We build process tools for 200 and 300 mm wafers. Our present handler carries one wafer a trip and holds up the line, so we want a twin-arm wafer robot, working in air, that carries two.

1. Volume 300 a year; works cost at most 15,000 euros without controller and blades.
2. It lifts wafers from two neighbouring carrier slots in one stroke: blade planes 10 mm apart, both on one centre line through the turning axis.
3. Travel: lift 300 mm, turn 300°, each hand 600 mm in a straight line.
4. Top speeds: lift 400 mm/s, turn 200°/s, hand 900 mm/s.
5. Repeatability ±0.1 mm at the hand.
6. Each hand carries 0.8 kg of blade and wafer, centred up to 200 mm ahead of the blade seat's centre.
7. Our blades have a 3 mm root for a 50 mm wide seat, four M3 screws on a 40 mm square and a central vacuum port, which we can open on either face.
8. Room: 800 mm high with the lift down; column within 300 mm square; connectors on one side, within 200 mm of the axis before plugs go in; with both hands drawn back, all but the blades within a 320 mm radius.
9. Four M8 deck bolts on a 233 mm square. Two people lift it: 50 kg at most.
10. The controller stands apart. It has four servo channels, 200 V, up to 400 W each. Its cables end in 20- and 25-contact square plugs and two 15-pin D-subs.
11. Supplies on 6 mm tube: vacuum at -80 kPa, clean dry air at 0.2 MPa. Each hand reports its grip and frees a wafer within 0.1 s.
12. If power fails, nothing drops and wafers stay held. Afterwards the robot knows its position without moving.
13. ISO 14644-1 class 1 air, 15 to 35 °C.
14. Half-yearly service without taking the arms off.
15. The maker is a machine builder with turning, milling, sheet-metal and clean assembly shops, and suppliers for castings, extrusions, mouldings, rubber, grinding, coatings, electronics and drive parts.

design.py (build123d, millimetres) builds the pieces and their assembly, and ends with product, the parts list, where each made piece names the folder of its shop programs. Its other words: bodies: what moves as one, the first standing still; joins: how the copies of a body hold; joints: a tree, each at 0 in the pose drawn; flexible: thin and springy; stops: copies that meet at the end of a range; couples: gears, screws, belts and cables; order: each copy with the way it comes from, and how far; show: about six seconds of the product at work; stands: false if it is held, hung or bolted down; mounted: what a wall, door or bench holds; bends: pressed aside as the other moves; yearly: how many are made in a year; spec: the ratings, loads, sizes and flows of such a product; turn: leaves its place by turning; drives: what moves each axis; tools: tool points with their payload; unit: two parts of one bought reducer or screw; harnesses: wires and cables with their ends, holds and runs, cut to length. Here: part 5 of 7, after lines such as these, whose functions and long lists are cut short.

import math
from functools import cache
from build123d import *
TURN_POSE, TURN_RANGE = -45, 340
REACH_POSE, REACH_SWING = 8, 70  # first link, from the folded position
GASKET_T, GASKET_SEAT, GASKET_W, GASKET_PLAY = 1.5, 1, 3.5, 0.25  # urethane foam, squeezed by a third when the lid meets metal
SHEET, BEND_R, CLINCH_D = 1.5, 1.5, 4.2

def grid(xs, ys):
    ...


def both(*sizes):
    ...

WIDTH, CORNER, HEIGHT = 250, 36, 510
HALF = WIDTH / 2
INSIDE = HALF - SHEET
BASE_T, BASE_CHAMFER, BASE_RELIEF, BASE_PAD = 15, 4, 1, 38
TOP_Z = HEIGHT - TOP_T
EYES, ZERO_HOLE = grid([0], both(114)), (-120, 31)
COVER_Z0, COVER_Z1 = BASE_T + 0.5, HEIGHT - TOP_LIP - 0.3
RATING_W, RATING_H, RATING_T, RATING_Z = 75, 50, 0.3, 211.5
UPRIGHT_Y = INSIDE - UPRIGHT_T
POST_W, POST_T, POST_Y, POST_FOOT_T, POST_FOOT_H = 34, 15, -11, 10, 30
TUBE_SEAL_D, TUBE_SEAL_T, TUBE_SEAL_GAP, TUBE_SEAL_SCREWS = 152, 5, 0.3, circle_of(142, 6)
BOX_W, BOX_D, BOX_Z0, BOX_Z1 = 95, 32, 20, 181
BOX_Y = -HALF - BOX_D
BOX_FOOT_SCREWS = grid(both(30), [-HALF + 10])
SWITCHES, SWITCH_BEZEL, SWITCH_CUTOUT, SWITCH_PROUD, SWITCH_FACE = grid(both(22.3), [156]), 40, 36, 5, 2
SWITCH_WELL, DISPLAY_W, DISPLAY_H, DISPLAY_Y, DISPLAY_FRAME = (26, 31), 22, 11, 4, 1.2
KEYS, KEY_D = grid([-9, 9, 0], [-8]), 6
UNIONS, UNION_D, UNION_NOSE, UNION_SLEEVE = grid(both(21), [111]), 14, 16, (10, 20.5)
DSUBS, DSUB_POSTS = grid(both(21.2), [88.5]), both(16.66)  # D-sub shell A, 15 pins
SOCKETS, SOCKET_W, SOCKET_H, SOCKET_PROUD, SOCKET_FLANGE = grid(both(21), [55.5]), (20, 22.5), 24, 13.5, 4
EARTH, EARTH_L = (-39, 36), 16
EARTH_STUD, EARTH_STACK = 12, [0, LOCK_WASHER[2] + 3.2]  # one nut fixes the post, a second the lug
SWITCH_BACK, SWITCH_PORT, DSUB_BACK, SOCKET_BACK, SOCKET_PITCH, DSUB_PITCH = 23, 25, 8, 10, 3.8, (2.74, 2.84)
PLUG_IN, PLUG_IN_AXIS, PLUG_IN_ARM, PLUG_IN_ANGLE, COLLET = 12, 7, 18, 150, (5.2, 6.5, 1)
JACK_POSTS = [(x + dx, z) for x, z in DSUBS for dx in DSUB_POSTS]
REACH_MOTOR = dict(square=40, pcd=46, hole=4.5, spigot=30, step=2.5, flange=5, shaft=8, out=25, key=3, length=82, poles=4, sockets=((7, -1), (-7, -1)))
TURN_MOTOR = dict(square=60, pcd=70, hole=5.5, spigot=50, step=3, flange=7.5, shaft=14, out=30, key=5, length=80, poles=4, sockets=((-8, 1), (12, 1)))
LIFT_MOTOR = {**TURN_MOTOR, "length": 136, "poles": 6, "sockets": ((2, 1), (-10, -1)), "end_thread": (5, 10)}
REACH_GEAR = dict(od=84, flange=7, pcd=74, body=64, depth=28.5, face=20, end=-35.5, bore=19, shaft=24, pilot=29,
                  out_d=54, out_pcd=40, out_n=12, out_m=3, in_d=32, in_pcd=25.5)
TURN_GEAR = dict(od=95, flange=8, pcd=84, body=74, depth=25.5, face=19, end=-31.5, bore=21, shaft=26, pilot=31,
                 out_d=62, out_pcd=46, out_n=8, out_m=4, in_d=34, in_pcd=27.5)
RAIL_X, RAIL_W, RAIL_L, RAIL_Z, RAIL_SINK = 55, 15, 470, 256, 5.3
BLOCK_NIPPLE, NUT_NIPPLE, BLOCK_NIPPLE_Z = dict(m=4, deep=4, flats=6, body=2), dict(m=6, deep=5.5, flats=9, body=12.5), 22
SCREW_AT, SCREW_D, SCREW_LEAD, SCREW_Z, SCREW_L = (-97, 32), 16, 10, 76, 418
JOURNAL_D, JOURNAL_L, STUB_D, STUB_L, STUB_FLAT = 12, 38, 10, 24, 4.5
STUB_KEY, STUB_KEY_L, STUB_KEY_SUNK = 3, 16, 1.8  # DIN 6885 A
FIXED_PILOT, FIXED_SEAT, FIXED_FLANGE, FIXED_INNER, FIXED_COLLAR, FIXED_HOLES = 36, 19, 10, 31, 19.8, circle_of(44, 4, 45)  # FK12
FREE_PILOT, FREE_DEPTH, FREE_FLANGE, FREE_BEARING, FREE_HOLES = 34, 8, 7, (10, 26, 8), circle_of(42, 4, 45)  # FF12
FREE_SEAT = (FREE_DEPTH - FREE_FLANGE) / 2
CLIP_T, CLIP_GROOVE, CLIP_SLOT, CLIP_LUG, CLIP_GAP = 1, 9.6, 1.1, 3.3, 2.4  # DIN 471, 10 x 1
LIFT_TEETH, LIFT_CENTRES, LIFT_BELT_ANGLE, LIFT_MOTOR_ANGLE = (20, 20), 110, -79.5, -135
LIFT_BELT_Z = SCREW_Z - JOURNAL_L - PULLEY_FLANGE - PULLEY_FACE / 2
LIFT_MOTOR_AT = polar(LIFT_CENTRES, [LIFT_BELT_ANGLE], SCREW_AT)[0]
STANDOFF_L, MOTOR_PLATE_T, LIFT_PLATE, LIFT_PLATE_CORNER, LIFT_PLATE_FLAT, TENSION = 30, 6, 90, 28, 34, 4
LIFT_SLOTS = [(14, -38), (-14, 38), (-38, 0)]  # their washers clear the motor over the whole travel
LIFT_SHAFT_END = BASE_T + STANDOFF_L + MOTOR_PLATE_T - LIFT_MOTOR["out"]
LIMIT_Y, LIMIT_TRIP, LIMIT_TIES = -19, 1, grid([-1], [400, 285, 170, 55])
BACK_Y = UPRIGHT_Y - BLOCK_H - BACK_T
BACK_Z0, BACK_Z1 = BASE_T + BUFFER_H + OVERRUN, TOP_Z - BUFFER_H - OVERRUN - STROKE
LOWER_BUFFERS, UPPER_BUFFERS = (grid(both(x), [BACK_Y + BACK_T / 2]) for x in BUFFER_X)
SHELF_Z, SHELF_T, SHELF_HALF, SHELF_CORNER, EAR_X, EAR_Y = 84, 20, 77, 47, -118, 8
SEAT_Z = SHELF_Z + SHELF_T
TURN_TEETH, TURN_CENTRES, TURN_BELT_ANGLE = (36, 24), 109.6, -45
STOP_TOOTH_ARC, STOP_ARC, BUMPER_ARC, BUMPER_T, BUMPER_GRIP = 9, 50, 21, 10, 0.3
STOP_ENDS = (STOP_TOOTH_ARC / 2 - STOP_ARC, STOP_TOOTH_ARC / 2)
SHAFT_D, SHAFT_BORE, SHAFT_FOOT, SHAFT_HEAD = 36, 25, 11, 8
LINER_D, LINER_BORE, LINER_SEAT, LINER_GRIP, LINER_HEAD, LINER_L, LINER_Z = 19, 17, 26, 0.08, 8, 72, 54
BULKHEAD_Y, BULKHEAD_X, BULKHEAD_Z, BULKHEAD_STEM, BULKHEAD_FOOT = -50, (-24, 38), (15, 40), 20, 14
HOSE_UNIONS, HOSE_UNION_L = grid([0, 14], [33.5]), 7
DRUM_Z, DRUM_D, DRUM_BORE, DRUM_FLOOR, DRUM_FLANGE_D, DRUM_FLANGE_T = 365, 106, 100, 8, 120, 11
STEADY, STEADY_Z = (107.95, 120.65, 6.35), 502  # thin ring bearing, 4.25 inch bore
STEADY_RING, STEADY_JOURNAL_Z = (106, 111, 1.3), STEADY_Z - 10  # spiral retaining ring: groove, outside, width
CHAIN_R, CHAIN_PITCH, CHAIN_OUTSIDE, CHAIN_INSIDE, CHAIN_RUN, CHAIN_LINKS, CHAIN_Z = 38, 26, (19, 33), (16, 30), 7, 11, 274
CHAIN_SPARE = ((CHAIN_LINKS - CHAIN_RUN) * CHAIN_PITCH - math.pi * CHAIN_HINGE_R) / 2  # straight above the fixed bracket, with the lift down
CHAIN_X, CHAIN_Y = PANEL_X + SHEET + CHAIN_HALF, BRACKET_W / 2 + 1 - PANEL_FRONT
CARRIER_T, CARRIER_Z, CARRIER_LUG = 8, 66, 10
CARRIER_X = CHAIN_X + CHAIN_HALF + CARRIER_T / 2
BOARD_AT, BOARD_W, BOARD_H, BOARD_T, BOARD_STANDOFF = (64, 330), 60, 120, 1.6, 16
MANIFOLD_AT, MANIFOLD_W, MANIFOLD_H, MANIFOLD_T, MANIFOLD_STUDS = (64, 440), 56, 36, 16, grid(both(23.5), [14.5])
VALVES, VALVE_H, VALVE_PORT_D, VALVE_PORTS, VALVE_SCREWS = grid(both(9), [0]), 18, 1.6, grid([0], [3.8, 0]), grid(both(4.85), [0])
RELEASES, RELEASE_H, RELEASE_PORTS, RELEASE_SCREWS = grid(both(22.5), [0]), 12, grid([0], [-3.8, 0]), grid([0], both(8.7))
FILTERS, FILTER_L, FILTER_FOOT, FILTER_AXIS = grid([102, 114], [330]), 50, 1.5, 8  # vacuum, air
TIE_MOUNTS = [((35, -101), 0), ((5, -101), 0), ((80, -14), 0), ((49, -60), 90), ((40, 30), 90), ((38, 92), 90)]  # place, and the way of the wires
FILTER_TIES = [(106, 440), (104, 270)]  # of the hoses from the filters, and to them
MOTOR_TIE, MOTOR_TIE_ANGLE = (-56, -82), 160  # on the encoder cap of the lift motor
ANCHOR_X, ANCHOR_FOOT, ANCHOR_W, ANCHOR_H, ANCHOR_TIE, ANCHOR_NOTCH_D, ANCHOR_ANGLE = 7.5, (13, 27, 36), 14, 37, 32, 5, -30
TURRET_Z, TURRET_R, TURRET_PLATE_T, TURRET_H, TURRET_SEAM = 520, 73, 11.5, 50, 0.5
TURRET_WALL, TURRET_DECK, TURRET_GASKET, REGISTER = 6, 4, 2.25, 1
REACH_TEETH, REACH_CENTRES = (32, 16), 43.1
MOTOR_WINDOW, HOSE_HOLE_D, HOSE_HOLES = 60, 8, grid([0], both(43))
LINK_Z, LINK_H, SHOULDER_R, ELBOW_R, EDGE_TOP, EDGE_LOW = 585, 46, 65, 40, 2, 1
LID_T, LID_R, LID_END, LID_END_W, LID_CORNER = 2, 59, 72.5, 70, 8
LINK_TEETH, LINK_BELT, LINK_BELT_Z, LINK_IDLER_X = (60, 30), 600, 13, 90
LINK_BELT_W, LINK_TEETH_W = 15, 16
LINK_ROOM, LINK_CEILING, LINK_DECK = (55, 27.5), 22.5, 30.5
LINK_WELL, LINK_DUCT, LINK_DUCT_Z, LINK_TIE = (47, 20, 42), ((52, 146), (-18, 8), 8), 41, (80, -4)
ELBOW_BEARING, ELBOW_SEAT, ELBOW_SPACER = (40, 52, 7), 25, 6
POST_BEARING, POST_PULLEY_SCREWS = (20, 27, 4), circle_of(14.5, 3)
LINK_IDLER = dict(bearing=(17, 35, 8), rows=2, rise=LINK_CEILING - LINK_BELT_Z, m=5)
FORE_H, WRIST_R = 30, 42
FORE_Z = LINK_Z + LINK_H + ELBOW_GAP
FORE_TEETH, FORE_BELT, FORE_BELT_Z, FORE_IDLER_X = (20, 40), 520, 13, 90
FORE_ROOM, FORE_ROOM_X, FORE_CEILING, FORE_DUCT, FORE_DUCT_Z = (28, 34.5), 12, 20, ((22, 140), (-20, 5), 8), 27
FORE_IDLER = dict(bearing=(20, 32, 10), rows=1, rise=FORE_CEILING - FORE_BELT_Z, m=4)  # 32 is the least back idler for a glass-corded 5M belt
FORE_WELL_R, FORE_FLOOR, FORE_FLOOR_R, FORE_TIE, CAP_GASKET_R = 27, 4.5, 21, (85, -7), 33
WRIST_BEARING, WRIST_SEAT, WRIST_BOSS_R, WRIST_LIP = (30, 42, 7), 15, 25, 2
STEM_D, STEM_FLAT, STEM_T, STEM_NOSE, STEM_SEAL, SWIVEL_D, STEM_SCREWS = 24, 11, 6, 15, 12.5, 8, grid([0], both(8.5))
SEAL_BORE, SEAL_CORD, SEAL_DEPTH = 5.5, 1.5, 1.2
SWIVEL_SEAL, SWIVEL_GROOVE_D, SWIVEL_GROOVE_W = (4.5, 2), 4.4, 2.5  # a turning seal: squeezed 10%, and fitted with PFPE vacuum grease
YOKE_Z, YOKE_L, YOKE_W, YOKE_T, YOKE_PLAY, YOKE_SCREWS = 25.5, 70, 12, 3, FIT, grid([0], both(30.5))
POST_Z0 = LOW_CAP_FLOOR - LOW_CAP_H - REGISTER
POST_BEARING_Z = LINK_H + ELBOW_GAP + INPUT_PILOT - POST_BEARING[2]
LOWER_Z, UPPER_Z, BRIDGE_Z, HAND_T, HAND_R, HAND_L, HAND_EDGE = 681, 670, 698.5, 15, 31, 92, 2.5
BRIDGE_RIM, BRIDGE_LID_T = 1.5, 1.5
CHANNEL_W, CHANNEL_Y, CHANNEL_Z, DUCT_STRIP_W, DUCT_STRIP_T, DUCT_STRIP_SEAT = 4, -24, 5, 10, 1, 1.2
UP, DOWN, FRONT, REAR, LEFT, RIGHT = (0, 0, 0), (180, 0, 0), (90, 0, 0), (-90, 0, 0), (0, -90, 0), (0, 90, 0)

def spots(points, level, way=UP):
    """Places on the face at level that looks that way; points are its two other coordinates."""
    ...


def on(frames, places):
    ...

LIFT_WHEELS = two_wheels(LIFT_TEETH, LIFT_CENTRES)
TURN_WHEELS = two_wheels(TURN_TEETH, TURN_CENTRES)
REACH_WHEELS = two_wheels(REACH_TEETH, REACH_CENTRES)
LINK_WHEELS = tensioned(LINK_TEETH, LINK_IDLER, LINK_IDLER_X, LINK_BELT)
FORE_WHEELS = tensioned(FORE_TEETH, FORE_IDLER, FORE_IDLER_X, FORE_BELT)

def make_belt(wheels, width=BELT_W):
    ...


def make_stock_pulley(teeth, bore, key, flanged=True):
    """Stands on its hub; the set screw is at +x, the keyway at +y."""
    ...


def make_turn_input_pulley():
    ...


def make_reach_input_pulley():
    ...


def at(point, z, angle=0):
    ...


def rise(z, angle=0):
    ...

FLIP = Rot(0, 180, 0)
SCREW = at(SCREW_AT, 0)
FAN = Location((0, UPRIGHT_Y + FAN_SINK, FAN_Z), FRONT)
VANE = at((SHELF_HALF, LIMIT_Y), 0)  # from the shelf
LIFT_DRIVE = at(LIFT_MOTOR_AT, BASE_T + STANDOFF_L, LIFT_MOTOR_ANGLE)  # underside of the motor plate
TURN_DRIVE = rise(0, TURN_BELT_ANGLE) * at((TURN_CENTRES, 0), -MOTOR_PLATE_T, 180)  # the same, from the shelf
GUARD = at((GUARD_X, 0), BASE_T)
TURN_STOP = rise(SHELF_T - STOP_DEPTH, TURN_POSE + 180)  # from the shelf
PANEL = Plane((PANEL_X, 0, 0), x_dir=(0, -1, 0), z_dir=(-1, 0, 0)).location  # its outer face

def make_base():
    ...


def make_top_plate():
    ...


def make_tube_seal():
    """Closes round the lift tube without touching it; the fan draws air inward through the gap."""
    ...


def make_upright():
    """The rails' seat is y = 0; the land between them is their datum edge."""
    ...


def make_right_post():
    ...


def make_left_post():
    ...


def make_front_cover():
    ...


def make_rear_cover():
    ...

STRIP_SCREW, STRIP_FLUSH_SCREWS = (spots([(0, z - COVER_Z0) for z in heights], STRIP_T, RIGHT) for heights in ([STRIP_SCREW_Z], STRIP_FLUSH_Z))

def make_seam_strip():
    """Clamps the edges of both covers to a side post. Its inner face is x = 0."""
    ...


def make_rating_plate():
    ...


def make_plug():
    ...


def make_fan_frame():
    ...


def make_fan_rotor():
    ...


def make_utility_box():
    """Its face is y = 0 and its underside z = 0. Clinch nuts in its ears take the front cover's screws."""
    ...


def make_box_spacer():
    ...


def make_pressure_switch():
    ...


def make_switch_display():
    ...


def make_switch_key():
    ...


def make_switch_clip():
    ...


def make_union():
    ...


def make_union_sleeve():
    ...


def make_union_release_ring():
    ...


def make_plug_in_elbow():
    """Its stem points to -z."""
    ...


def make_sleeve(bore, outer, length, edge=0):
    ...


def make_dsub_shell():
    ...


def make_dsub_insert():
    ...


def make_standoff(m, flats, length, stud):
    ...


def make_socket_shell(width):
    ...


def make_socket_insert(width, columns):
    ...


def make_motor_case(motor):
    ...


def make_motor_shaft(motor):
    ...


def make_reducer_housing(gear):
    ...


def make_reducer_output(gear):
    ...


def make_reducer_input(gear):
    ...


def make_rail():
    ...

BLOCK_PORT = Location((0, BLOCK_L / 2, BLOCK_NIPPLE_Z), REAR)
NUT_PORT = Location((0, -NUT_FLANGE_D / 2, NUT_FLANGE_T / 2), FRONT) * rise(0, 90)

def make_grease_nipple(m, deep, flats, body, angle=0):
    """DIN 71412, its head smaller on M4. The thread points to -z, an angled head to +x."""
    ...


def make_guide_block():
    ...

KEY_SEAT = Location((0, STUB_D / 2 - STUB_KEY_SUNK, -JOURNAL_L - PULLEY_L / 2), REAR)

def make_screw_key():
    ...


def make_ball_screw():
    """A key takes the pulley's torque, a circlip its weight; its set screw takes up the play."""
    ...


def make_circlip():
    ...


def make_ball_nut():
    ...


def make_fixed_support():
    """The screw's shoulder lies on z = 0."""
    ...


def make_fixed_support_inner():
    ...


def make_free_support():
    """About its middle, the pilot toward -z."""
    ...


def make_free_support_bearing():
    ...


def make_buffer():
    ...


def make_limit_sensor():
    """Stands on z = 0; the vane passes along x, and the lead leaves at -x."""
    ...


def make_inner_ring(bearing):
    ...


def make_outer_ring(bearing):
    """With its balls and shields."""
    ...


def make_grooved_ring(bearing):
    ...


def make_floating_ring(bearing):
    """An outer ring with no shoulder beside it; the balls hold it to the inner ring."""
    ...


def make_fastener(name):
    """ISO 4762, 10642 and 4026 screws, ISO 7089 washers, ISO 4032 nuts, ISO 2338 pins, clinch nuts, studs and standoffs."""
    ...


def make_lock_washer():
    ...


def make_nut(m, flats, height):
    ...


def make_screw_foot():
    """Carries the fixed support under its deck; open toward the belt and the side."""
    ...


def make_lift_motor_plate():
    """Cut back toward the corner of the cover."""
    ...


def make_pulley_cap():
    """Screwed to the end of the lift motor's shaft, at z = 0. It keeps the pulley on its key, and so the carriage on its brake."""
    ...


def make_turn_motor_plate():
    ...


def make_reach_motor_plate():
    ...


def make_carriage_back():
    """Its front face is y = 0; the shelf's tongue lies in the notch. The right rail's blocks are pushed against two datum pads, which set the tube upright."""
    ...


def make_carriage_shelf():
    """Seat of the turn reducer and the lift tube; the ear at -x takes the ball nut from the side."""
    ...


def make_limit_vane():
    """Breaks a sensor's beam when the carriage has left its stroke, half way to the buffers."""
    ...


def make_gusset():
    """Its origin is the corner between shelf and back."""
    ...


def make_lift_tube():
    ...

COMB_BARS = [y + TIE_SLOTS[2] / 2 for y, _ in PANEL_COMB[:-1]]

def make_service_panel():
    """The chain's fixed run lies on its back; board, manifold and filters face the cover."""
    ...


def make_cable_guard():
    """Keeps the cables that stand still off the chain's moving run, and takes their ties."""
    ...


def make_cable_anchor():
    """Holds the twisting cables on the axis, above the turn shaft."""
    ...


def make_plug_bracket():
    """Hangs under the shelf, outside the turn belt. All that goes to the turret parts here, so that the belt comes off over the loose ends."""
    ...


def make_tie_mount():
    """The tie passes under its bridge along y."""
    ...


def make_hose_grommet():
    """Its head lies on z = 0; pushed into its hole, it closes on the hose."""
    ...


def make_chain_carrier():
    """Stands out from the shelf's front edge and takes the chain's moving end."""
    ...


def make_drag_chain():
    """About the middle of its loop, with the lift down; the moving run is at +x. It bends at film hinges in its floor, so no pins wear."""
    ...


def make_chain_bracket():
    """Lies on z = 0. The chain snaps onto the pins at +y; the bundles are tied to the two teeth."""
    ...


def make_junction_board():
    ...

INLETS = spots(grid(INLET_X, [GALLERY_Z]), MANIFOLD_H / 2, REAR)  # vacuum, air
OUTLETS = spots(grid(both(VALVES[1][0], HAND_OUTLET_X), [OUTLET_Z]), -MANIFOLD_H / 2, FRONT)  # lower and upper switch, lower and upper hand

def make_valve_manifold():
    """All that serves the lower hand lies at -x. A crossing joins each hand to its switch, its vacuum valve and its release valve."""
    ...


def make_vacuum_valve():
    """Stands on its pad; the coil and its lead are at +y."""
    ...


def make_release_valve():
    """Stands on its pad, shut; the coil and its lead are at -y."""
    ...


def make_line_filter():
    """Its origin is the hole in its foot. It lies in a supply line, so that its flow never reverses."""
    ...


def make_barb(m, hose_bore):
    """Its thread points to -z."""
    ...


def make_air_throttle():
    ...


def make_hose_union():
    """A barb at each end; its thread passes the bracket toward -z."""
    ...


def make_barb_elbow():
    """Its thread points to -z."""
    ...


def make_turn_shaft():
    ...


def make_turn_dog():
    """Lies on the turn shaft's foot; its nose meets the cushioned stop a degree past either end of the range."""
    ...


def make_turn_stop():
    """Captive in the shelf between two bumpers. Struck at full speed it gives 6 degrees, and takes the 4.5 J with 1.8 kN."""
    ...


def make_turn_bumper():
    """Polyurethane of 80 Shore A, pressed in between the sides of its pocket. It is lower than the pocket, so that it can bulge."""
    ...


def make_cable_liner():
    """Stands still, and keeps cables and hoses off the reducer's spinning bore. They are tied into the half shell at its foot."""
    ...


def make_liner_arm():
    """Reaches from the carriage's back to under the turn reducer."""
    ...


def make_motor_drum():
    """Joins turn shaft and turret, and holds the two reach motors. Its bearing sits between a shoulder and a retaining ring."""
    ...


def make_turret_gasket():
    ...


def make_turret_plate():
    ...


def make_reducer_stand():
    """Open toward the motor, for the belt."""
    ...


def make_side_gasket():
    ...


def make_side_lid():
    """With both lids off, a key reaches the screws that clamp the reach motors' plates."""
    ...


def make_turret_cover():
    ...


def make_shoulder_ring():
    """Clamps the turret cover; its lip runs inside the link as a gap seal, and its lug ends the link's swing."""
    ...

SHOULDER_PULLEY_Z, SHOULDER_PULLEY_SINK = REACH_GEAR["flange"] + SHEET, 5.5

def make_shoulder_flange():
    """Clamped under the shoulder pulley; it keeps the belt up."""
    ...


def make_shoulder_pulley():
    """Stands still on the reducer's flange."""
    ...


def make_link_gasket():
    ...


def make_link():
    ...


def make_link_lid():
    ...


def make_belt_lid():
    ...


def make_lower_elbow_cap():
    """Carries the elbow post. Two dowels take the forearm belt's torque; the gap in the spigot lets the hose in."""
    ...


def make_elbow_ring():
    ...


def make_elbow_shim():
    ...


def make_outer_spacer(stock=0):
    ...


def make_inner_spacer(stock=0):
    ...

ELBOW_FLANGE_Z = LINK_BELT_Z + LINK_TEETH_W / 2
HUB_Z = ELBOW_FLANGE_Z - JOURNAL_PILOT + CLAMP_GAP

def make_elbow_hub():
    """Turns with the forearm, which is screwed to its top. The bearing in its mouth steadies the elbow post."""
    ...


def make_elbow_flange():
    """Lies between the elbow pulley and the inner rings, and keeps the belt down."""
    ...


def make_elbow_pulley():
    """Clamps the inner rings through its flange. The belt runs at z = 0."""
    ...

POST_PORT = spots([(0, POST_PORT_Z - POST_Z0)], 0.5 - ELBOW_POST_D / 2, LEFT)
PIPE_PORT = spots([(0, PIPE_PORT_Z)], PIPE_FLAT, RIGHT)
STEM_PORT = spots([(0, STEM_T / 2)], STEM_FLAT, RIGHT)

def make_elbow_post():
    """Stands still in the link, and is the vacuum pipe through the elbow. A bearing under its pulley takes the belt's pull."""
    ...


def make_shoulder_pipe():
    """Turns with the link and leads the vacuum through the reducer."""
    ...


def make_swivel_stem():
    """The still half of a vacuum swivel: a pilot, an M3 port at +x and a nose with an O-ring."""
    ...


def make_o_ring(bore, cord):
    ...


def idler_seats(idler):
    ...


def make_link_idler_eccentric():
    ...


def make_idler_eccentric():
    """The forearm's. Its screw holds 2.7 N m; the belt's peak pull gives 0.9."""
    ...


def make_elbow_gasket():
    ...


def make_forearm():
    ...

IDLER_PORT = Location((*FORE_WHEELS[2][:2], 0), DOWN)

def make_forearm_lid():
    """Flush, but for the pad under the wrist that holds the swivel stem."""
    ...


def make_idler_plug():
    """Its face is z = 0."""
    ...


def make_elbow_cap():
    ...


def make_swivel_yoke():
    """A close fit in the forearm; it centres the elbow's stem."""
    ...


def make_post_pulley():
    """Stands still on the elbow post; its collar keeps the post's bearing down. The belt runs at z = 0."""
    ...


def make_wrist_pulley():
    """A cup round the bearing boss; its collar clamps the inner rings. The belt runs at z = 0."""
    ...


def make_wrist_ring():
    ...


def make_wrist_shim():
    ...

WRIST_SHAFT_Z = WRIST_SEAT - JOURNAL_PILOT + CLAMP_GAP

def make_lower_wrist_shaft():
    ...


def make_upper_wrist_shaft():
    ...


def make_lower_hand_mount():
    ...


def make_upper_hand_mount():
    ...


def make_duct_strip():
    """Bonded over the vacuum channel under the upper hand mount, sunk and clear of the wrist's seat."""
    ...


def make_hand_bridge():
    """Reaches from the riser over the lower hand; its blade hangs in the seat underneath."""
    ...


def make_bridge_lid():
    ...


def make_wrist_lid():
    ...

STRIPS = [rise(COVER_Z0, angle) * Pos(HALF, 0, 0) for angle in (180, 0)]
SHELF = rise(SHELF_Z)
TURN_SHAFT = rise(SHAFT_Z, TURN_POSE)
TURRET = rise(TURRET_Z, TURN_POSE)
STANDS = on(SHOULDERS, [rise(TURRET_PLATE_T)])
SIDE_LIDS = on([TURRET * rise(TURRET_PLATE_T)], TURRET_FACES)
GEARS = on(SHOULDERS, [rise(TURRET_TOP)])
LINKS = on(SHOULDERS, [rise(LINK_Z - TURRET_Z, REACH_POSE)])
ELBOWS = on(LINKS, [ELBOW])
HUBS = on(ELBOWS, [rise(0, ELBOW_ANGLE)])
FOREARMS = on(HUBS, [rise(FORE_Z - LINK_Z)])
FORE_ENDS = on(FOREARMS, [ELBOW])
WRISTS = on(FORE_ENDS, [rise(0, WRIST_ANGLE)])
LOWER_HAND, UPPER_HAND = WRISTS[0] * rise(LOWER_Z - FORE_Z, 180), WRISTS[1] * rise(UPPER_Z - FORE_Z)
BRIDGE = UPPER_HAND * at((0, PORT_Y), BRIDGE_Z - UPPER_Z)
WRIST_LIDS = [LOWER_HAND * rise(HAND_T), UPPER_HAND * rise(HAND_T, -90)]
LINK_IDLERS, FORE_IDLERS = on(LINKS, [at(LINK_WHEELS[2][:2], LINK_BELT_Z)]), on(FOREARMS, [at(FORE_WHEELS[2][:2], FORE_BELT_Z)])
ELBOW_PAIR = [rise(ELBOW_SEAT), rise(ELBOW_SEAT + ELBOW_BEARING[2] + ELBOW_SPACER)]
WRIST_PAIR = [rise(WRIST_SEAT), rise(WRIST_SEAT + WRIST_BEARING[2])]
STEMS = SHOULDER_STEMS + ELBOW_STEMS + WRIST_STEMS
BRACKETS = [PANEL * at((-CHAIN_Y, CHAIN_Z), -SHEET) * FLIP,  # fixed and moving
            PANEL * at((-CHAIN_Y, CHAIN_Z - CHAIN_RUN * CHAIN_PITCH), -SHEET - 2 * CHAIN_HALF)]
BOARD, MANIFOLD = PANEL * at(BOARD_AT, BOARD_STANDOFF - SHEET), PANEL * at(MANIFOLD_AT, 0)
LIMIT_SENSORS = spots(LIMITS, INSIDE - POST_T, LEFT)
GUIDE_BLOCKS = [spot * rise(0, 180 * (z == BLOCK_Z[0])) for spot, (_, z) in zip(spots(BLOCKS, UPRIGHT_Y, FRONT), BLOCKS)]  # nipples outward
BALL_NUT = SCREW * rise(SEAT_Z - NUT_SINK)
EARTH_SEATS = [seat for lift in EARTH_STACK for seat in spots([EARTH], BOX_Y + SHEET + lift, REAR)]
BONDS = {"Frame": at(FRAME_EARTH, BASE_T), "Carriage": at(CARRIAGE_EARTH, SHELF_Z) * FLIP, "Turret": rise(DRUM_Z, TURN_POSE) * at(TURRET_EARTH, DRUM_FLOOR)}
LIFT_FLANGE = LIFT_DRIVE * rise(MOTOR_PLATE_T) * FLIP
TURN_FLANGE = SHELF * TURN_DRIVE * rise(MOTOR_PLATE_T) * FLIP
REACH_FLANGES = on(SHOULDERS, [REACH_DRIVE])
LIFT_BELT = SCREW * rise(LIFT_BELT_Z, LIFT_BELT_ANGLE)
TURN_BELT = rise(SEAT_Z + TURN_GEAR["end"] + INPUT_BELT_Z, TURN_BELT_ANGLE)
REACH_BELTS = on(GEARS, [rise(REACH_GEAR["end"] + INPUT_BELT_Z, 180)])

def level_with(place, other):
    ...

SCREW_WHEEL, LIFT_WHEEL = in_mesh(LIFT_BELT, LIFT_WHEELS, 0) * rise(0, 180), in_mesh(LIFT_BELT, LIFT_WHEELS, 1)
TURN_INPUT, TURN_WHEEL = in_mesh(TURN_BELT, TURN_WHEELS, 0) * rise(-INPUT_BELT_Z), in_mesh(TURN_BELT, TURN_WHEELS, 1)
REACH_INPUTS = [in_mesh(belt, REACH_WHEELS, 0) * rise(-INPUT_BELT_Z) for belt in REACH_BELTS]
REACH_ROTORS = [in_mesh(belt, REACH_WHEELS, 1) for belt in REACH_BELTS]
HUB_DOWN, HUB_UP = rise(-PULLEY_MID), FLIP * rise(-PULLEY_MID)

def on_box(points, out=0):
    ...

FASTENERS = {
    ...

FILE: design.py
    "Seam strip screw": ("ISO4762 M5x10", on(STRIPS, STRIP_SCREW)),
    "Strip flush screw": ("ISO10642 M4x10", on(STRIPS, STRIP_FLUSH_SCREWS)),
}

PLACES = {
    **{name: places for name, (_, places) in FASTENERS.items()},
    "Base": [rise(0)],
    "Upright": [at((0, UPRIGHT_Y), BASE_T)],
    "Left post": [at((-INSIDE, 0), BASE_T)],
    "Right post": [at((INSIDE, 0), BASE_T)],
    "Top plate": [rise(TOP_Z)],
    "Front cover": [rise(COVER_Z0)],
    "Rear cover": [rise(COVER_Z0, 180)],
    "Seam strip": STRIPS,
    "Rating plate": spots([(0, RATING_Z)], -HALF, FRONT),
    "Eye plug": spots(EYES[:1], HEIGHT),
    **dict.fromkeys(["Fan frame", "Fan rotor"], [FAN]),
    "Tube seal": [rise(TOP_Z + REGISTER - TUBE_SEAL_T)],
    "Utility box": [at((0, BOX_Y), BOX_Z0)],
    "Box spacer": [at((0, BOX_FOOT_SCREWS[0][1]), BASE_T)],
    "Pressure switch": on_box(SWITCHES),
    "Switch display": on(on_box(SWITCHES), [at((0, DISPLAY_Y), SWITCH_FACE - 1)]),
    "Switch arrow key": on(on_box(SWITCHES), spots(KEYS[:2], SWITCH_FACE - 1)),
    "Switch set key": on(on_box(SWITCHES), spots(KEYS[2:], SWITCH_FACE - 1)),
    "Switch clip": on_box(SWITCHES, -SHEET),
    **dict.fromkeys(["Union", "Union nut", "Union sleeve", "Union release ring"], on_box(UNIONS)),
    **dict.fromkeys(["Signal connector", "Signal insert"], on_box(DSUBS)),
    "Jack post": on_box(JACK_POSTS),
    **dict.fromkeys(["Motor connector", "Motor insert"], on_box(SOCKETS[:1])),
    **dict.fromkeys(["Encoder connector", "Encoder insert"], on_box(SOCKETS[1:])),
    "Earth post": on_box([EARTH]),
    "Earth washer": EARTH_SEATS,
    **{f"{name} earth washer": [seat] for name, seat in BONDS.items()},

    "Switch barb": on(on_box(SWITCHES[:1]), spots([(0, 0)], -SWITCH_PORT, DOWN)),
    "Switch elbow": on(on_box(SWITCHES[1:]), [rise(-SWITCH_PORT) * FLIP]),
    "Union elbow": on(on_box(UNIONS[1:]), [rise(-UNION_NOSE - SHEET, PLUG_IN_ANGLE - 180) * FLIP]),
    "Cable guard": [GUARD],
    "Cable anchor": [rise(DRUM_Z + DRUM_FLOOR, TURN_POSE + ANCHOR_ANGLE)],
    "Tie mount": [at(place, BASE_T, angle) for place, angle in TIE_MOUNTS],
    "Post tie mount": spots(LIMIT_TIES, INSIDE - POST_T, LEFT),
    "Comb tie mount": [PANEL * at((y, BOARD_AT[1]), 0, 90) for y in COMB_BARS],
    "Filter tie mount": [PANEL * at(place, 0, 90) for place in FILTER_TIES],
    "Motor tie mount": [at(MOTOR_TIE, LIFT_FLANGE.position.Z + LIFT_MOTOR["length"], MOTOR_TIE_ANGLE)],
    "Hose grommet": on([TURRET], spots(HOSE_HOLES, TURRET_PLATE_T)),
    "Link tie mount": on(LINKS, spots([LINK_TIE], LINK_DUCT_Z, DOWN)),
    "Forearm tie mount": on(FOREARMS, spots([FORE_TIE], FORE_DUCT_Z, DOWN)),
    "Service panel": [PANEL],
    "Drag chain": spots([(CHAIN_X, CHAIN_Z + CHAIN_SPARE)], CHAIN_Y, FRONT),
    "Chain bracket": BRACKETS,
    "Chain carrier": [at((CARRIER_X, -SHELF_HALF), CARRIER_Z)],
    "Plug bracket": [at((0, BULKHEAD_Y), 0)],
    "Hose union": spots(HOSE_UNIONS, BULKHEAD_Y - SHEET / 2, FRONT),
    "Junction board": [BOARD],
    "Valve manifold": [MANIFOLD],
    "Vacuum valve": on([MANIFOLD], spots(VALVES, MANIFOLD_T)),
    "Release valve": on([MANIFOLD], spots(RELEASES, MANIFOLD_T)),
    "Inlet barb": on([MANIFOLD], INLETS[:1]),
    "Air throttle": on([MANIFOLD], INLETS[1:]),
    "Outlet barb": on([MANIFOLD], OUTLETS),
    "Vacuum filter": on([PANEL], spots(FILTERS[:1], 0)),
    "Air filter": on([PANEL], spots(FILTERS[1:], 0)),
    "Rail": spots(grid(both(RAIL_X), [RAIL_Z]), UPRIGHT_Y, FRONT),
    "Guide block": GUIDE_BLOCKS,
    "Guide grease nipple": on(GUIDE_BLOCKS, [BLOCK_PORT]),
    "Limit sensor": LIMIT_SENSORS,
    "Limit vane": [SHELF * VANE],
    "Lower buffer": spots(LOWER_BUFFERS, BASE_T),
    "Upper buffer": spots(UPPER_BUFFERS, TOP_Z, DOWN),
    "Screw foot": [SCREW * rise(BASE_T)],
    **dict.fromkeys(["Fixed support", "Fixed support inner"], [SCREW * rise(SCREW_Z)]),
    "Screw lock nut": on([SCREW], spots([(0, 0)], SCREW_Z - FIXED_INNER, DOWN)),
    "Free support": [SCREW * rise(TOP_Z + FREE_SEAT) * FLIP],
    "Free support bearing": [SCREW * rise(SCREW_Z + SCREW_L + FREE_BEARING[2] / 2)],
    "Ball screw": [SCREW_WHEEL * rise(SCREW_Z - LIFT_BELT_Z)],
    "Ball nut": [BALL_NUT],
    "Lift grease nipple": [BALL_NUT * NUT_PORT],
    "Free end circlip": [SCREW * rise(SCREW_Z + SCREW_L + FREE_BEARING[2])],
    "Screw pulley": [SCREW_WHEEL * HUB_DOWN],
    "Screw key": [SCREW_WHEEL * rise(SCREW_Z - LIFT_BELT_Z) * KEY_SEAT],
    "Pulley circlip": [SCREW_WHEEL * HUB_DOWN * rise(-CLIP_T)],
    "Lift standoff": on([LIFT_DRIVE], spots(LIFT_SLOTS, -STANDOFF_L)),
    "Lift motor plate": [LIFT_DRIVE],
    "Lift motor": [LIFT_FLANGE],
    "Lift motor shaft": [level_with(LIFT_WHEEL, LIFT_FLANGE) * FLIP],
    "Lift motor pulley": [LIFT_WHEEL * HUB_UP],
    "Pulley cap": spots([LIFT_MOTOR_AT], LIFT_SHAFT_END),
    "Lift belt": [LIFT_BELT],
    "Carriage back": [at((0, BACK_Y), BACK_Z0)],
    "Carriage shelf": [SHELF],
    "Gusset": spots(grid(both(RAIL_X), [BACK_Y]), SHELF_Z),
    **dict.fromkeys(["Lift tube", "Turn reducer"], [rise(SEAT_Z)]),
    "Turn reducer output": [rise(SEAT_Z, TURN_POSE)],
    "Turn reducer input": [TURN_INPUT * rise(-TURN_GEAR["end"])],
    "Turn input pulley": [TURN_INPUT],
    "Turn motor plate": [SHELF * TURN_DRIVE],
    "Turn motor": [TURN_FLANGE],
    "Turn motor shaft": [level_with(TURN_WHEEL, TURN_FLANGE) * FLIP],
    "Turn motor pulley": [TURN_WHEEL * HUB_DOWN],
    "Turn belt": [TURN_BELT],
    "Turn stop": [SHELF * TURN_STOP],
    "Turn bumper": [SHELF * TURN_STOP * rise(0, end + half) for end, half in zip(STOP_ENDS, both(BUMPER_ARC / 2))],
    "Turn shaft": [TURN_SHAFT],
    "Turn dog": [TURN_SHAFT * rise(SHAFT_FOOT)],
    **dict.fromkeys(["Cable liner", "Liner arm"], [rise(LINER_Z)]),
    "Motor drum": [rise(DRUM_Z, TURN_POSE)],
    **dict.fromkeys(["Drum bearing inner", "Drum bearing outer"], [rise(STEADY_Z)]),
    "Drum retaining ring": [rise(STEADY_Z - STEADY_RING[2])],
    "Turret plate": [TURRET],
    "Turret gasket": [TURRET * rise(TURRET_PLATE_T - GASKET_SEAT)],
    "Turret cover": [TURRET * rise(TURRET_PLATE_T)],
    "Side gasket": on(SIDE_LIDS, [rise(-GASKET_SEAT)]),
    "Side lid": SIDE_LIDS,
    "Reducer stand": STANDS,
    **dict.fromkeys(["Reach motor", "Reach motor plate"], REACH_FLANGES),
    "Reach motor shaft": [level_with(rotor, REACH_FLANGES[0]) for rotor in REACH_ROTORS],
    "Reach motor pulley": on(REACH_ROTORS, [HUB_UP]),
    "Reach belt": REACH_BELTS,
    **dict.fromkeys(["Reach reducer", "Shoulder ring"], GEARS),
    "Reach reducer output": on(GEARS, [rise(0, REACH_POSE)]),
    "Reach reducer input": on(REACH_INPUTS, [rise(-REACH_GEAR["end"])]),
    "Reach input pulley": REACH_INPUTS,
    "Shoulder flange": on(GEARS, [rise(REACH_GEAR["flange"])]),
    "Shoulder pulley": on(GEARS, [rise(SHOULDER_PULLEY_Z)]),
    "Swivel stem": STEMS,
    "Stem barb": on(STEMS, STEM_PORT),
    "Pipe barb": on(on(LINKS, [rise(LINK_DECK)]), PIPE_PORT),
    "Post barb": on(on(ELBOWS, [rise(POST_Z0)]), POST_PORT),
    "Swivel O-ring": on(STEMS, [rise(STEM_T + STEM_SEAL)]),
    **dict.fromkeys(["Link", "Belt lid"], LINKS),
    "Link lid": on(LINKS, [rise(LINK_H - LID_T)]),
    "Link gasket": on(LINKS, [rise(LINK_H - LID_T - GASKET_SEAT)]),
    "Shoulder pipe": on(LINKS, [rise(LINK_DECK)]),
    "Link belt": on(LINKS, [rise(LINK_BELT_Z)]),
    "Link idler eccentric": LINK_IDLERS,
    **dict.fromkeys(["Link idler bearing inner", "Link idler bearing outer"], on(LINK_IDLERS, idler_seats(LINK_IDLER))),
    "Idler eccentric": FORE_IDLERS,
    **dict.fromkeys(["Idler bearing inner", "Idler bearing outer"], on(FORE_IDLERS, idler_seats(FORE_IDLER))),
    "Lower elbow cap": ELBOWS,
    "Elbow post": on(ELBOWS, [rise(POST_Z0)]),
    "Post pulley": on(ELBOWS, [rise(FORE_Z - LINK_Z + FORE_BELT_Z)]),
    **dict.fromkeys(["Post bearing inner", "Post bearing outer"], on(ELBOWS, [rise(POST_BEARING_Z)])),
    "Elbow ring": on(ELBOWS, [rise(LINK_H)]),
    "Elbow shim": on(ELBOWS, [rise(LINK_H - REGISTER)]),
    **dict.fromkeys(["Elbow bearing inner", "Elbow bearing outer"], on(ELBOWS, ELBOW_PAIR)),
    **dict.fromkeys(["Inner spacer", "Outer spacer"], on(ELBOWS, [rise(ELBOW_SEAT + ELBOW_BEARING[2])])),
    "Elbow hub": on(HUBS, [rise(HUB_Z)]),
    "Elbow flange": on(HUBS, [rise(ELBOW_FLANGE_Z)]),
    "Elbow pulley": on(HUBS, [rise(LINK_BELT_Z)]),
    **dict.fromkeys(["Forearm", "Forearm lid"], FOREARMS),
    "Idler plug": on(FOREARMS, [IDLER_PORT]),
    "Elbow cap": on(FOREARMS, [rise(FORE_H)]),
    "Elbow gasket": on(FOREARMS, [rise(FORE_H - GASKET_SEAT)]),
    "Swivel yoke": on(FOREARMS, [rise(YOKE_Z)]),
    "Forearm belt": on(FOREARMS, [rise(FORE_BELT_Z)]),
    "Wrist ring": on(FORE_ENDS, [rise(FORE_H)]),
    "Wrist shim": on(FORE_ENDS, [rise(FORE_H - REGISTER)]),
    **dict.fromkeys(["Wrist bearing inner", "Wrist bearing outer"], on(FORE_ENDS, WRIST_PAIR)),
    "Wrist pulley": on(WRISTS, [rise(FORE_BELT_Z)]),
    "Lower wrist shaft": [WRISTS[0] * rise(WRIST_SHAFT_Z)],
    "Upper wrist shaft": [WRISTS[1] * rise(WRIST_SHAFT_Z)],
    "Hand O-ring": on([LOWER_HAND * rise(REGISTER), UPPER_HAND * rise(REGISTER), BRIDGE], [rise(-SEAL_DEPTH / 2)]),
    "Lower hand mount": [LOWER_HAND],
    "Upper hand mount": [UPPER_HAND],
    "Duct strip": [UPPER_HAND * rise(DUCT_STRIP_SEAT - DUCT_STRIP_T)],
    "Wrist lid": WRIST_LIDS,
    "Hand bridge": [BRIDGE],
    "Bridge lid": [BRIDGE * rise(HAND_T - BRIDGE_LID_T)],
}


def placed(name, piece=None):
    piece = make_fastener(FASTENERS[name][0]) if piece is None else piece
    return [place * piece for place in PLACES[name]]


if __name__ == "__main__":
    assembly = Compound(children=[
        *placed("Base", make_base()),  # Base
        *placed("Upright", make_upright()),  # Upright
        *placed("Left post", make_left_post()),  # Left post
        *placed("Right post", make_right_post()),  # Right post
        *placed("Top plate", make_top_plate()),  # Top plate
        *placed("Tube seal", make_tube_seal()),  # Tube seal
        *placed("Front cover", make_front_cover()),  # Front cover
        *placed("Rear cover", make_rear_cover()),  # Rear cover
        *placed("Seam strip", make_seam_strip()),  # Seam strip
        *placed("Rating plate", make_rating_plate()),  # Rating plate
        *placed("Eye plug", make_plug()),  # Eye plug
        *placed("Fan frame", make_fan_frame()),  # Fan frame
        *placed("Fan rotor", make_fan_rotor()),  # Fan rotor
        *placed("Utility box", make_utility_box()),  # Utility box
        *placed("Box spacer", make_box_spacer()),  # Box spacer
        *placed("Pressure switch", make_pressure_switch()),  # Pressure switch
        *placed("Switch display", make_switch_display()),  # Switch display
        *placed("Switch arrow key", make_switch_key()),  # Switch arrow key
        *placed("Switch set key", make_switch_key()),  # Switch set key
        *placed("Switch clip", make_switch_clip()),  # Switch clip
        *placed("Union", make_union()),  # Union
        *placed("Union nut", make_nut(UNION_D, 17, 4)),  # Union nut
        *placed("Union sleeve", make_union_sleeve()),  # Union sleeve
        *placed("Union release ring", make_union_release_ring()),  # Union release ring
        *placed("Signal connector", make_dsub_shell()),  # Signal connector
        *placed("Signal insert", make_dsub_insert()),  # Signal insert
        *placed("Jack post", make_standoff(3, 4.75, 6, 6)),  # Jack post
        *placed("Motor connector", make_socket_shell(SOCKET_W[0])),  # Motor connector
        *placed("Motor insert", make_socket_insert(SOCKET_W[0], 4)),  # Motor insert
        *placed("Encoder connector", make_socket_shell(SOCKET_W[1])),  # Encoder connector
        *placed("Encoder insert", make_socket_insert(SOCKET_W[1], 5)),  # Encoder insert
        *placed("Earth post", make_standoff(4, 7, EARTH_L, EARTH_STUD)),  # Earth post
        *placed("Service panel", make_service_panel()),  # Service panel
        *placed("Drag chain", make_drag_chain()),  # Drag chain
        *placed("Chain bracket", make_chain_bracket()),  # Chain bracket
        *placed("Chain carrier", make_chain_carrier()),  # Chain carrier
        *placed("Plug bracket", make_plug_bracket()),  # Plug bracket
        *placed("Hose union", make_hose_union()),  # Hose union
        *placed("Cable guard", make_cable_guard()),  # Cable guard
        *placed("Cable anchor", make_cable_anchor()),  # Cable anchor
        *placed("Tie mount", make_tie_mount()),  # Tie mount
        *placed("Post tie mount", make_tie_mount()),  # Post tie mount
        *placed("Comb tie mount", make_tie_mount()),  # Comb tie mount
        *placed("Filter tie mount", make_tie_mount()),  # Filter tie mount
        *placed("Motor tie mount", make_tie_mount()),  # Motor tie mount
        *placed("Hose grommet", make_hose_grommet()),  # Hose grommet
        *placed("Link tie mount", make_tie_mount()),  # Link tie mount
        *placed("Forearm tie mount", make_tie_mount()),  # Forearm tie mount
        *placed("Switch barb", make_barb(5, 2.5)),  # Switch barb
        *placed("Switch elbow", make_barb_elbow()),  # Switch elbow
        *placed("Union elbow", make_plug_in_elbow()),  # Union elbow
        *placed("Junction board", make_junction_board()),  # Junction board
        *placed("Valve manifold", make_valve_manifold()),  # Valve manifold
        *placed("Vacuum valve", make_vacuum_valve()),  # Vacuum valve
        *placed("Inlet barb", make_barb(5, 2.5)),  # Inlet barb
        *placed("Air throttle", make_air_throttle()),  # Air throttle
        *placed("Outlet barb", make_barb(5, 2.5)),  # Outlet barb
        *placed("Release valve", make_release_valve()),  # Release valve
        *placed("Vacuum filter", make_line_filter()),  # Vacuum filter
        *placed("Air filter", make_line_filter()),  # Air filter
        *placed("Rail", make_rail()),  # Rail
        *placed("Guide block", make_guide_block()),  # Guide block
        *placed("Guide grease nipple", make_grease_nipple(**BLOCK_NIPPLE)),  # Guide grease nipple
        *placed("Limit sensor", make_limit_sensor()),  # Limit sensor
        *placed("Limit vane", make_limit_vane()),  # Limit vane
        *placed("Lower buffer", make_buffer()),  # Lower buffer
        *placed("Upper buffer", make_buffer()),  # Upper buffer
        *placed("Screw foot", make_screw_foot()),  # Screw foot
        *placed("Fixed support", make_fixed_support()),  # Fixed support
        *placed("Fixed support inner", make_fixed_support_inner()),  # Fixed support inner
        *placed("Screw lock nut", make_nut(JOURNAL_D, 18, 6)),  # Screw lock nut
        *placed("Free support", make_free_support()),  # Free support
        *placed("Free support bearing", make_free_support_bearing()),  # Free support bearing
        *placed("Ball screw", make_ball_screw()),  # Ball screw
        *placed("Ball nut", make_ball_nut()),  # Ball nut
        *placed("Lift grease nipple", make_grease_nipple(**NUT_NIPPLE, angle=90)),  # Lift grease nipple
        *placed("Free end circlip", make_circlip()),  # Free end circlip
        *placed("Screw pulley", make_stock_pulley(LIFT_TEETH[0], STUB_D, STUB_KEY)),  # Screw pulley
        *placed("Screw key", make_screw_key()),  # Screw key
        *placed("Pulley circlip", make_circlip()),  # Pulley circlip
        *placed("Lift standoff", make_standoff(4, 8, STANDOFF_L, 7)),  # Lift standoff
        *placed("Lift motor plate", make_lift_motor_plate()),  # Lift motor plate
        *placed("Lift motor", make_motor_case(LIFT_MOTOR)),  # Lift motor
        *placed("Lift motor shaft", make_motor_shaft(LIFT_MOTOR)),  # Lift motor shaft
        *placed("Lift motor pulley", make_stock_pulley(LIFT_TEETH[1], LIFT_MOTOR["shaft"], LIFT_MOTOR["key"], flanged=False)),  # Lift motor pulley
        *placed("Pulley cap", make_pulley_cap()),  # Pulley cap
        *placed("Lift belt", make_belt(LIFT_WHEELS)),  # Lift belt
        *placed("Carriage back", make_carriage_back()),  # Carriage back
        *placed("Carriage shelf", make_carriage_shelf()),  # Carriage shelf
        *placed("Gusset", make_gusset()),  # Gusset
        *placed("Lift tube", make_lift_tube()),  # Lift tube
        *placed("Turn reducer", make_reducer_housing(TURN_GEAR)),  # Turn reducer
        *placed("Turn reducer output", make_reducer_output(TURN_GEAR)),  # Turn reducer output
        *placed("Turn reducer input", make_reducer_input(TURN_GEAR)),  # Turn reducer input
        *placed("Turn input pulley", make_turn_input_pulley()),  # Turn input pulley
        *placed("Turn motor plate", make_turn_motor_plate()),  # Turn motor plate
        *placed("Turn motor", make_motor_case(TURN_MOTOR)),  # Turn motor
        *placed("Turn motor shaft", make_motor_shaft(TURN_MOTOR)),  # Turn motor shaft
        *placed("Turn motor pulley", make_stock_pulley(TURN_TEETH[1], TURN_MOTOR["shaft"], TURN_MOTOR["key"])),  # Turn motor pulley
        *placed("Turn belt", make_belt(TURN_WHEELS)),  # Turn belt

        *placed("Turn stop", make_turn_stop()),  # Turn stop
        *placed("Turn bumper", make_turn_bumper()),  # Turn bumper
        *placed("Turn shaft", make_turn_shaft()),  # Turn shaft
        *placed("Turn dog", make_turn_dog()),  # Turn dog
        *placed("Cable liner", make_cable_liner()),  # Cable liner
        *placed("Liner arm", make_liner_arm()),  # Liner arm
        *placed("Motor drum", make_motor_drum()),  # Motor drum
        *placed("Drum bearing inner", make_grooved_ring(STEADY)),  # Drum bearing inner
        *placed("Drum bearing outer", make_floating_ring(STEADY)),  # Drum bearing outer
        *placed("Drum retaining ring", make_sleeve(*STEADY_RING)),  # Drum retaining ring
        *placed("Turret plate", make_turret_plate()),  # Turret plate
        *placed("Turret gasket", make_turret_gasket()),  # Turret gasket
        *placed("Turret cover", make_turret_cover()),  # Turret cover
        *placed("Side gasket", make_side_gasket()),  # Side gasket
        *placed("Side lid", make_side_lid()),  # Side lid
        *placed("Reducer stand", make_reducer_stand()),  # Reducer stand
        *placed("Reach motor", make_motor_case(REACH_MOTOR)),  # Reach motor
        *placed("Reach motor plate", make_reach_motor_plate()),  # Reach motor plate
        *placed("Reach motor shaft", make_motor_shaft(REACH_MOTOR)),  # Reach motor shaft
        *placed("Reach motor pulley", make_stock_pulley(REACH_TEETH[1], REACH_MOTOR["shaft"], REACH_MOTOR["key"])),  # Reach motor pulley
        *placed("Reach belt", make_belt(REACH_WHEELS)),  # Reach belt
        *placed("Reach reducer", make_reducer_housing(REACH_GEAR)),  # Reach reducer
        *placed("Shoulder ring", make_shoulder_ring()),  # Shoulder ring
        *placed("Reach reducer output", make_reducer_output(REACH_GEAR)),  # Reach reducer output
        *placed("Reach reducer input", make_reducer_input(REACH_GEAR)),  # Reach reducer input
        *placed("Reach input pulley", make_reach_input_pulley()),  # Reach input pulley
        *placed("Shoulder flange", make_shoulder_flange()),  # Shoulder flange
        *placed("Shoulder pulley", make_shoulder_pulley()),  # Shoulder pulley
        *placed("Swivel stem", make_swivel_stem()),  # Swivel stem
        *placed("Stem barb", make_barb(3, 2.5)),  # Stem barb
        *placed("Pipe barb", make_barb(3, 2.5)),  # Pipe barb
        *placed("Post barb", make_barb(3, 2.5)),  # Post barb
        *placed("Swivel O-ring", make_o_ring(*SWIVEL_SEAL)),  # Swivel O-ring
        *placed("Link", make_link()),  # Link
        *placed("Belt lid", make_belt_lid()),  # Belt lid
        *placed("Link lid", make_link_lid()),  # Link lid
        *placed("Link gasket", make_link_gasket()),  # Link gasket
        *placed("Shoulder pipe", make_shoulder_pipe()),  # Shoulder pipe
        *placed("Link belt", make_belt(LINK_WHEELS, LINK_BELT_W)),  # Link belt
        *placed("Link idler eccentric", make_link_idler_eccentric()),  # Link idler eccentric
        *placed("Link idler bearing inner", make_grooved_ring(LINK_IDLER["bearing"])),  # Link idler bearing inner
        *placed("Link idler bearing outer", make_floating_ring(LINK_IDLER["bearing"])),  # Link idler bearing outer
        *placed("Idler eccentric", make_idler_eccentric()),  # Idler eccentric
        *placed("Idler bearing inner", make_inner_ring(FORE_IDLER["bearing"])),  # Idler bearing inner
        *placed("Idler bearing outer", make_outer_ring(FORE_IDLER["bearing"])),  # Idler bearing outer
        *placed("Lower elbow cap", make_lower_elbow_cap()),  # Lower elbow cap
        *placed("Elbow post", make_elbow_post()),  # Elbow post
        *placed("Post bearing inner", make_inner_ring(POST_BEARING)),  # Post bearing inner
        *placed("Post bearing outer", make_outer_ring(POST_BEARING)),  # Post bearing outer
        *placed("Post pulley", make_post_pulley()),  # Post pulley
        *placed("Elbow ring", make_elbow_ring()),  # Elbow ring
        *placed("Elbow shim", make_elbow_shim()),  # Elbow shim
        *placed("Elbow bearing inner", make_inner_ring(ELBOW_BEARING)),  # Elbow bearing inner
        *placed("Elbow bearing outer", make_outer_ring(ELBOW_BEARING)),  # Elbow bearing outer
        *placed("Inner spacer", make_inner_spacer()),  # Inner spacer
        *placed("Outer spacer", make_outer_spacer()),  # Outer spacer
        *placed("Elbow hub", make_elbow_hub()),  # Elbow hub
        *placed("Elbow flange", make_elbow_flange()),  # Elbow flange
        *placed("Elbow pulley", make_elbow_pulley()),  # Elbow pulley
        *placed("Forearm", make_forearm()),  # Forearm
        *placed("Forearm lid", make_forearm_lid()),  # Forearm lid
        *placed("Idler plug", make_idler_plug()),  # Idler plug
        *placed("Elbow cap", make_elbow_cap()),  # Elbow cap
        *placed("Elbow gasket", make_elbow_gasket()),  # Elbow gasket
        *placed("Swivel yoke", make_swivel_yoke()),  # Swivel yoke
        *placed("Forearm belt", make_belt(FORE_WHEELS)),  # Forearm belt
        *placed("Wrist ring", make_wrist_ring()),  # Wrist ring
        *placed("Wrist shim", make_wrist_shim()),  # Wrist shim
        *placed("Wrist bearing inner", make_inner_ring(WRIST_BEARING)),  # Wrist bearing inner
        *placed("Wrist bearing outer", make_outer_ring(WRIST_BEARING)),  # Wrist bearing outer
        *placed("Wrist pulley", make_wrist_pulley()),  # Wrist pulley
        *placed("Lower wrist shaft", make_lower_wrist_shaft()),  # Lower wrist shaft
        *placed("Upper wrist shaft", make_upper_wrist_shaft()),  # Upper wrist shaft
        *placed("Hand O-ring", make_o_ring(SEAL_BORE, SEAL_CORD)),  # Hand O-ring
        *placed("Lower hand mount", make_lower_hand_mount()),  # Lower hand mount
        *placed("Upper hand mount", make_upper_hand_mount()),  # Upper hand mount
        *placed("Duct strip", make_duct_strip()),  # Duct strip
        *placed("Wrist lid", make_wrist_lid()),  # Wrist lid
        *placed("Hand bridge", make_hand_bridge()),  # Hand bridge
        *placed("Bridge lid", make_bridge_lid()),  # Bridge lid
        *placed("Upright foot screw"),  # Upright foot screw
        *placed("Post foot screw"),  # Post foot screw
        *placed("Screw foot screw"),  # Screw foot screw
        *placed("Upright top screw"),  # Upright top screw
        *placed("Post top screw"),  # Post top screw
        *placed("Base dowel"),  # Base dowel
        *placed("Top dowel"),  # Top dowel
        *placed("Shelf dowel"),  # Shelf dowel
        *placed("Tube dowel"),  # Tube dowel
        *placed("Tube seal screw"),  # Tube seal screw
        *placed("Limit sensor screw"),  # Limit sensor screw
        *placed("Vane screw"),  # Vane screw
        *placed("Rail screw"),  # Rail screw
        *placed("Fan screw"),  # Fan screw
        *placed("Fixed support screw"),  # Fixed support screw
        *placed("Free support screw"),  # Free support screw
        *placed("Ball nut screw"),  # Ball nut screw
        *placed("Lift motor screw"),  # Lift motor screw
        *placed("Lift plate washer"),  # Lift plate washer
        *placed("Lift plate screw"),  # Lift plate screw
        *placed("Screw pulley set screw"),  # Screw pulley set screw
        *placed("Lift pulley set screw"),  # Lift pulley set screw
        *placed("Pulley cap screw"),  # Pulley cap screw
        *placed("Turn pulley set screw"),  # Turn pulley set screw
        *placed("Reach pulley set screw"),  # Reach pulley set screw
        *placed("Guide block screw"),  # Guide block screw
        *placed("Shelf screw"),  # Shelf screw
        *placed("Gusset back screw"),  # Gusset back screw
        *placed("Gusset top screw"),  # Gusset top screw
        *placed("Tube screw"),  # Tube screw
        *placed("Turn reducer screw"),  # Turn reducer screw
        *placed("Turn input screw"),  # Turn input screw
        *placed("Turn motor screw"),  # Turn motor screw
        *placed("Turn plate washer"),  # Turn plate washer
        *placed("Turn plate screw"),  # Turn plate screw
        *placed("Turn output screw"),  # Turn output screw
        *placed("Turn dog screw"),  # Turn dog screw
        *placed("Liner set screw"),  # Liner set screw
        *placed("Liner arm screw"),  # Liner arm screw
        *placed("Drum floor screw"),  # Drum floor screw
        *placed("Turret plate screw"),  # Turret plate screw
        *placed("Reach motor screw"),  # Reach motor screw
        *placed("Reach plate washer"),  # Reach plate washer
        *placed("Reach plate screw"),  # Reach plate screw
        *placed("Stand dowel"),  # Stand dowel
        *placed("Stand screw"),  # Stand screw
        *placed("Reach reducer screw"),  # Reach reducer screw
        *placed("Reach input screw"),  # Reach input screw
        *placed("Shoulder ring screw"),  # Shoulder ring screw
        *placed("Side lid screw"),  # Side lid screw
        *placed("Shoulder pulley screw"),  # Shoulder pulley screw
        *placed("Shoulder stem screw"),  # Shoulder stem screw
        *placed("Link screw"),  # Link screw
        *placed("Pipe screw"),  # Pipe screw
        *placed("Link lid screw"),  # Link lid screw
        *placed("Belt lid screw"),  # Belt lid screw
        *placed("Link idler screw"),  # Link idler screw
        *placed("Elbow ring screw"),  # Elbow ring screw
        *placed("Lower cap dowel"),  # Lower cap dowel
        *placed("Lower cap screw"),  # Lower cap screw
        *placed("Elbow post screw"),  # Elbow post screw
        *placed("Post pulley screw"),  # Post pulley screw
        *placed("Elbow pulley screw"),  # Elbow pulley screw
        *placed("Forearm screw"),  # Forearm screw
        *placed("Forearm idler screw"),  # Forearm idler screw
        *placed("Forearm lid screw"),  # Forearm lid screw
        *placed("Forearm lid dowel"),  # Forearm lid dowel
        *placed("Yoke screw"),  # Yoke screw
        *placed("Elbow stem screw"),  # Elbow stem screw
        *placed("Wrist stem screw"),  # Wrist stem screw
        *placed("Elbow cap screw"),  # Elbow cap screw
        *placed("Wrist ring screw"),  # Wrist ring screw
        *placed("Wrist pulley screw"),  # Wrist pulley screw
        *placed("Hand screw"),  # Hand screw
        *placed("Wrist lid screw"),  # Wrist lid screw
        *placed("Bridge screw"),  # Bridge screw
        *placed("Bridge lid screw"),  # Bridge lid screw
        *placed("Lower duct plug"),  # Lower duct plug
        *placed("Bridge duct plug"),  # Bridge duct plug
        *placed("Carrier screw"),  # Carrier screw
        *placed("Plug bracket screw"),  # Plug bracket screw
        *placed("Hose union nut"),  # Hose union nut
        *placed("Panel screw"),  # Panel screw
        *placed("Chain screw"),  # Chain screw
        *placed("Bracket screw"),  # Bracket screw
        *placed("Chain nut"),  # Chain nut
        *placed("Board standoff"),  # Board standoff
        *placed("Board screw"),  # Board screw
        *placed("Manifold stud"),  # Manifold stud
        *placed("Manifold nut"),  # Manifold nut
        *placed("Manifold plug"),  # Manifold plug
        *placed("Valve screw"),  # Valve screw
        *placed("Release valve screw"),  # Release valve screw
        *placed("Filter stud"),  # Filter stud
        *placed("Filter nut"),  # Filter nut
        *placed("Earth washer", make_lock_washer()),  # Earth washer
        *placed("Earth nut"),  # Earth nut
        *placed("Frame earth washer", make_lock_washer()),  # Frame earth washer
        *placed("Frame earth screw"),  # Frame earth screw
        *placed("Carriage earth washer", make_lock_washer()),  # Carriage earth washer
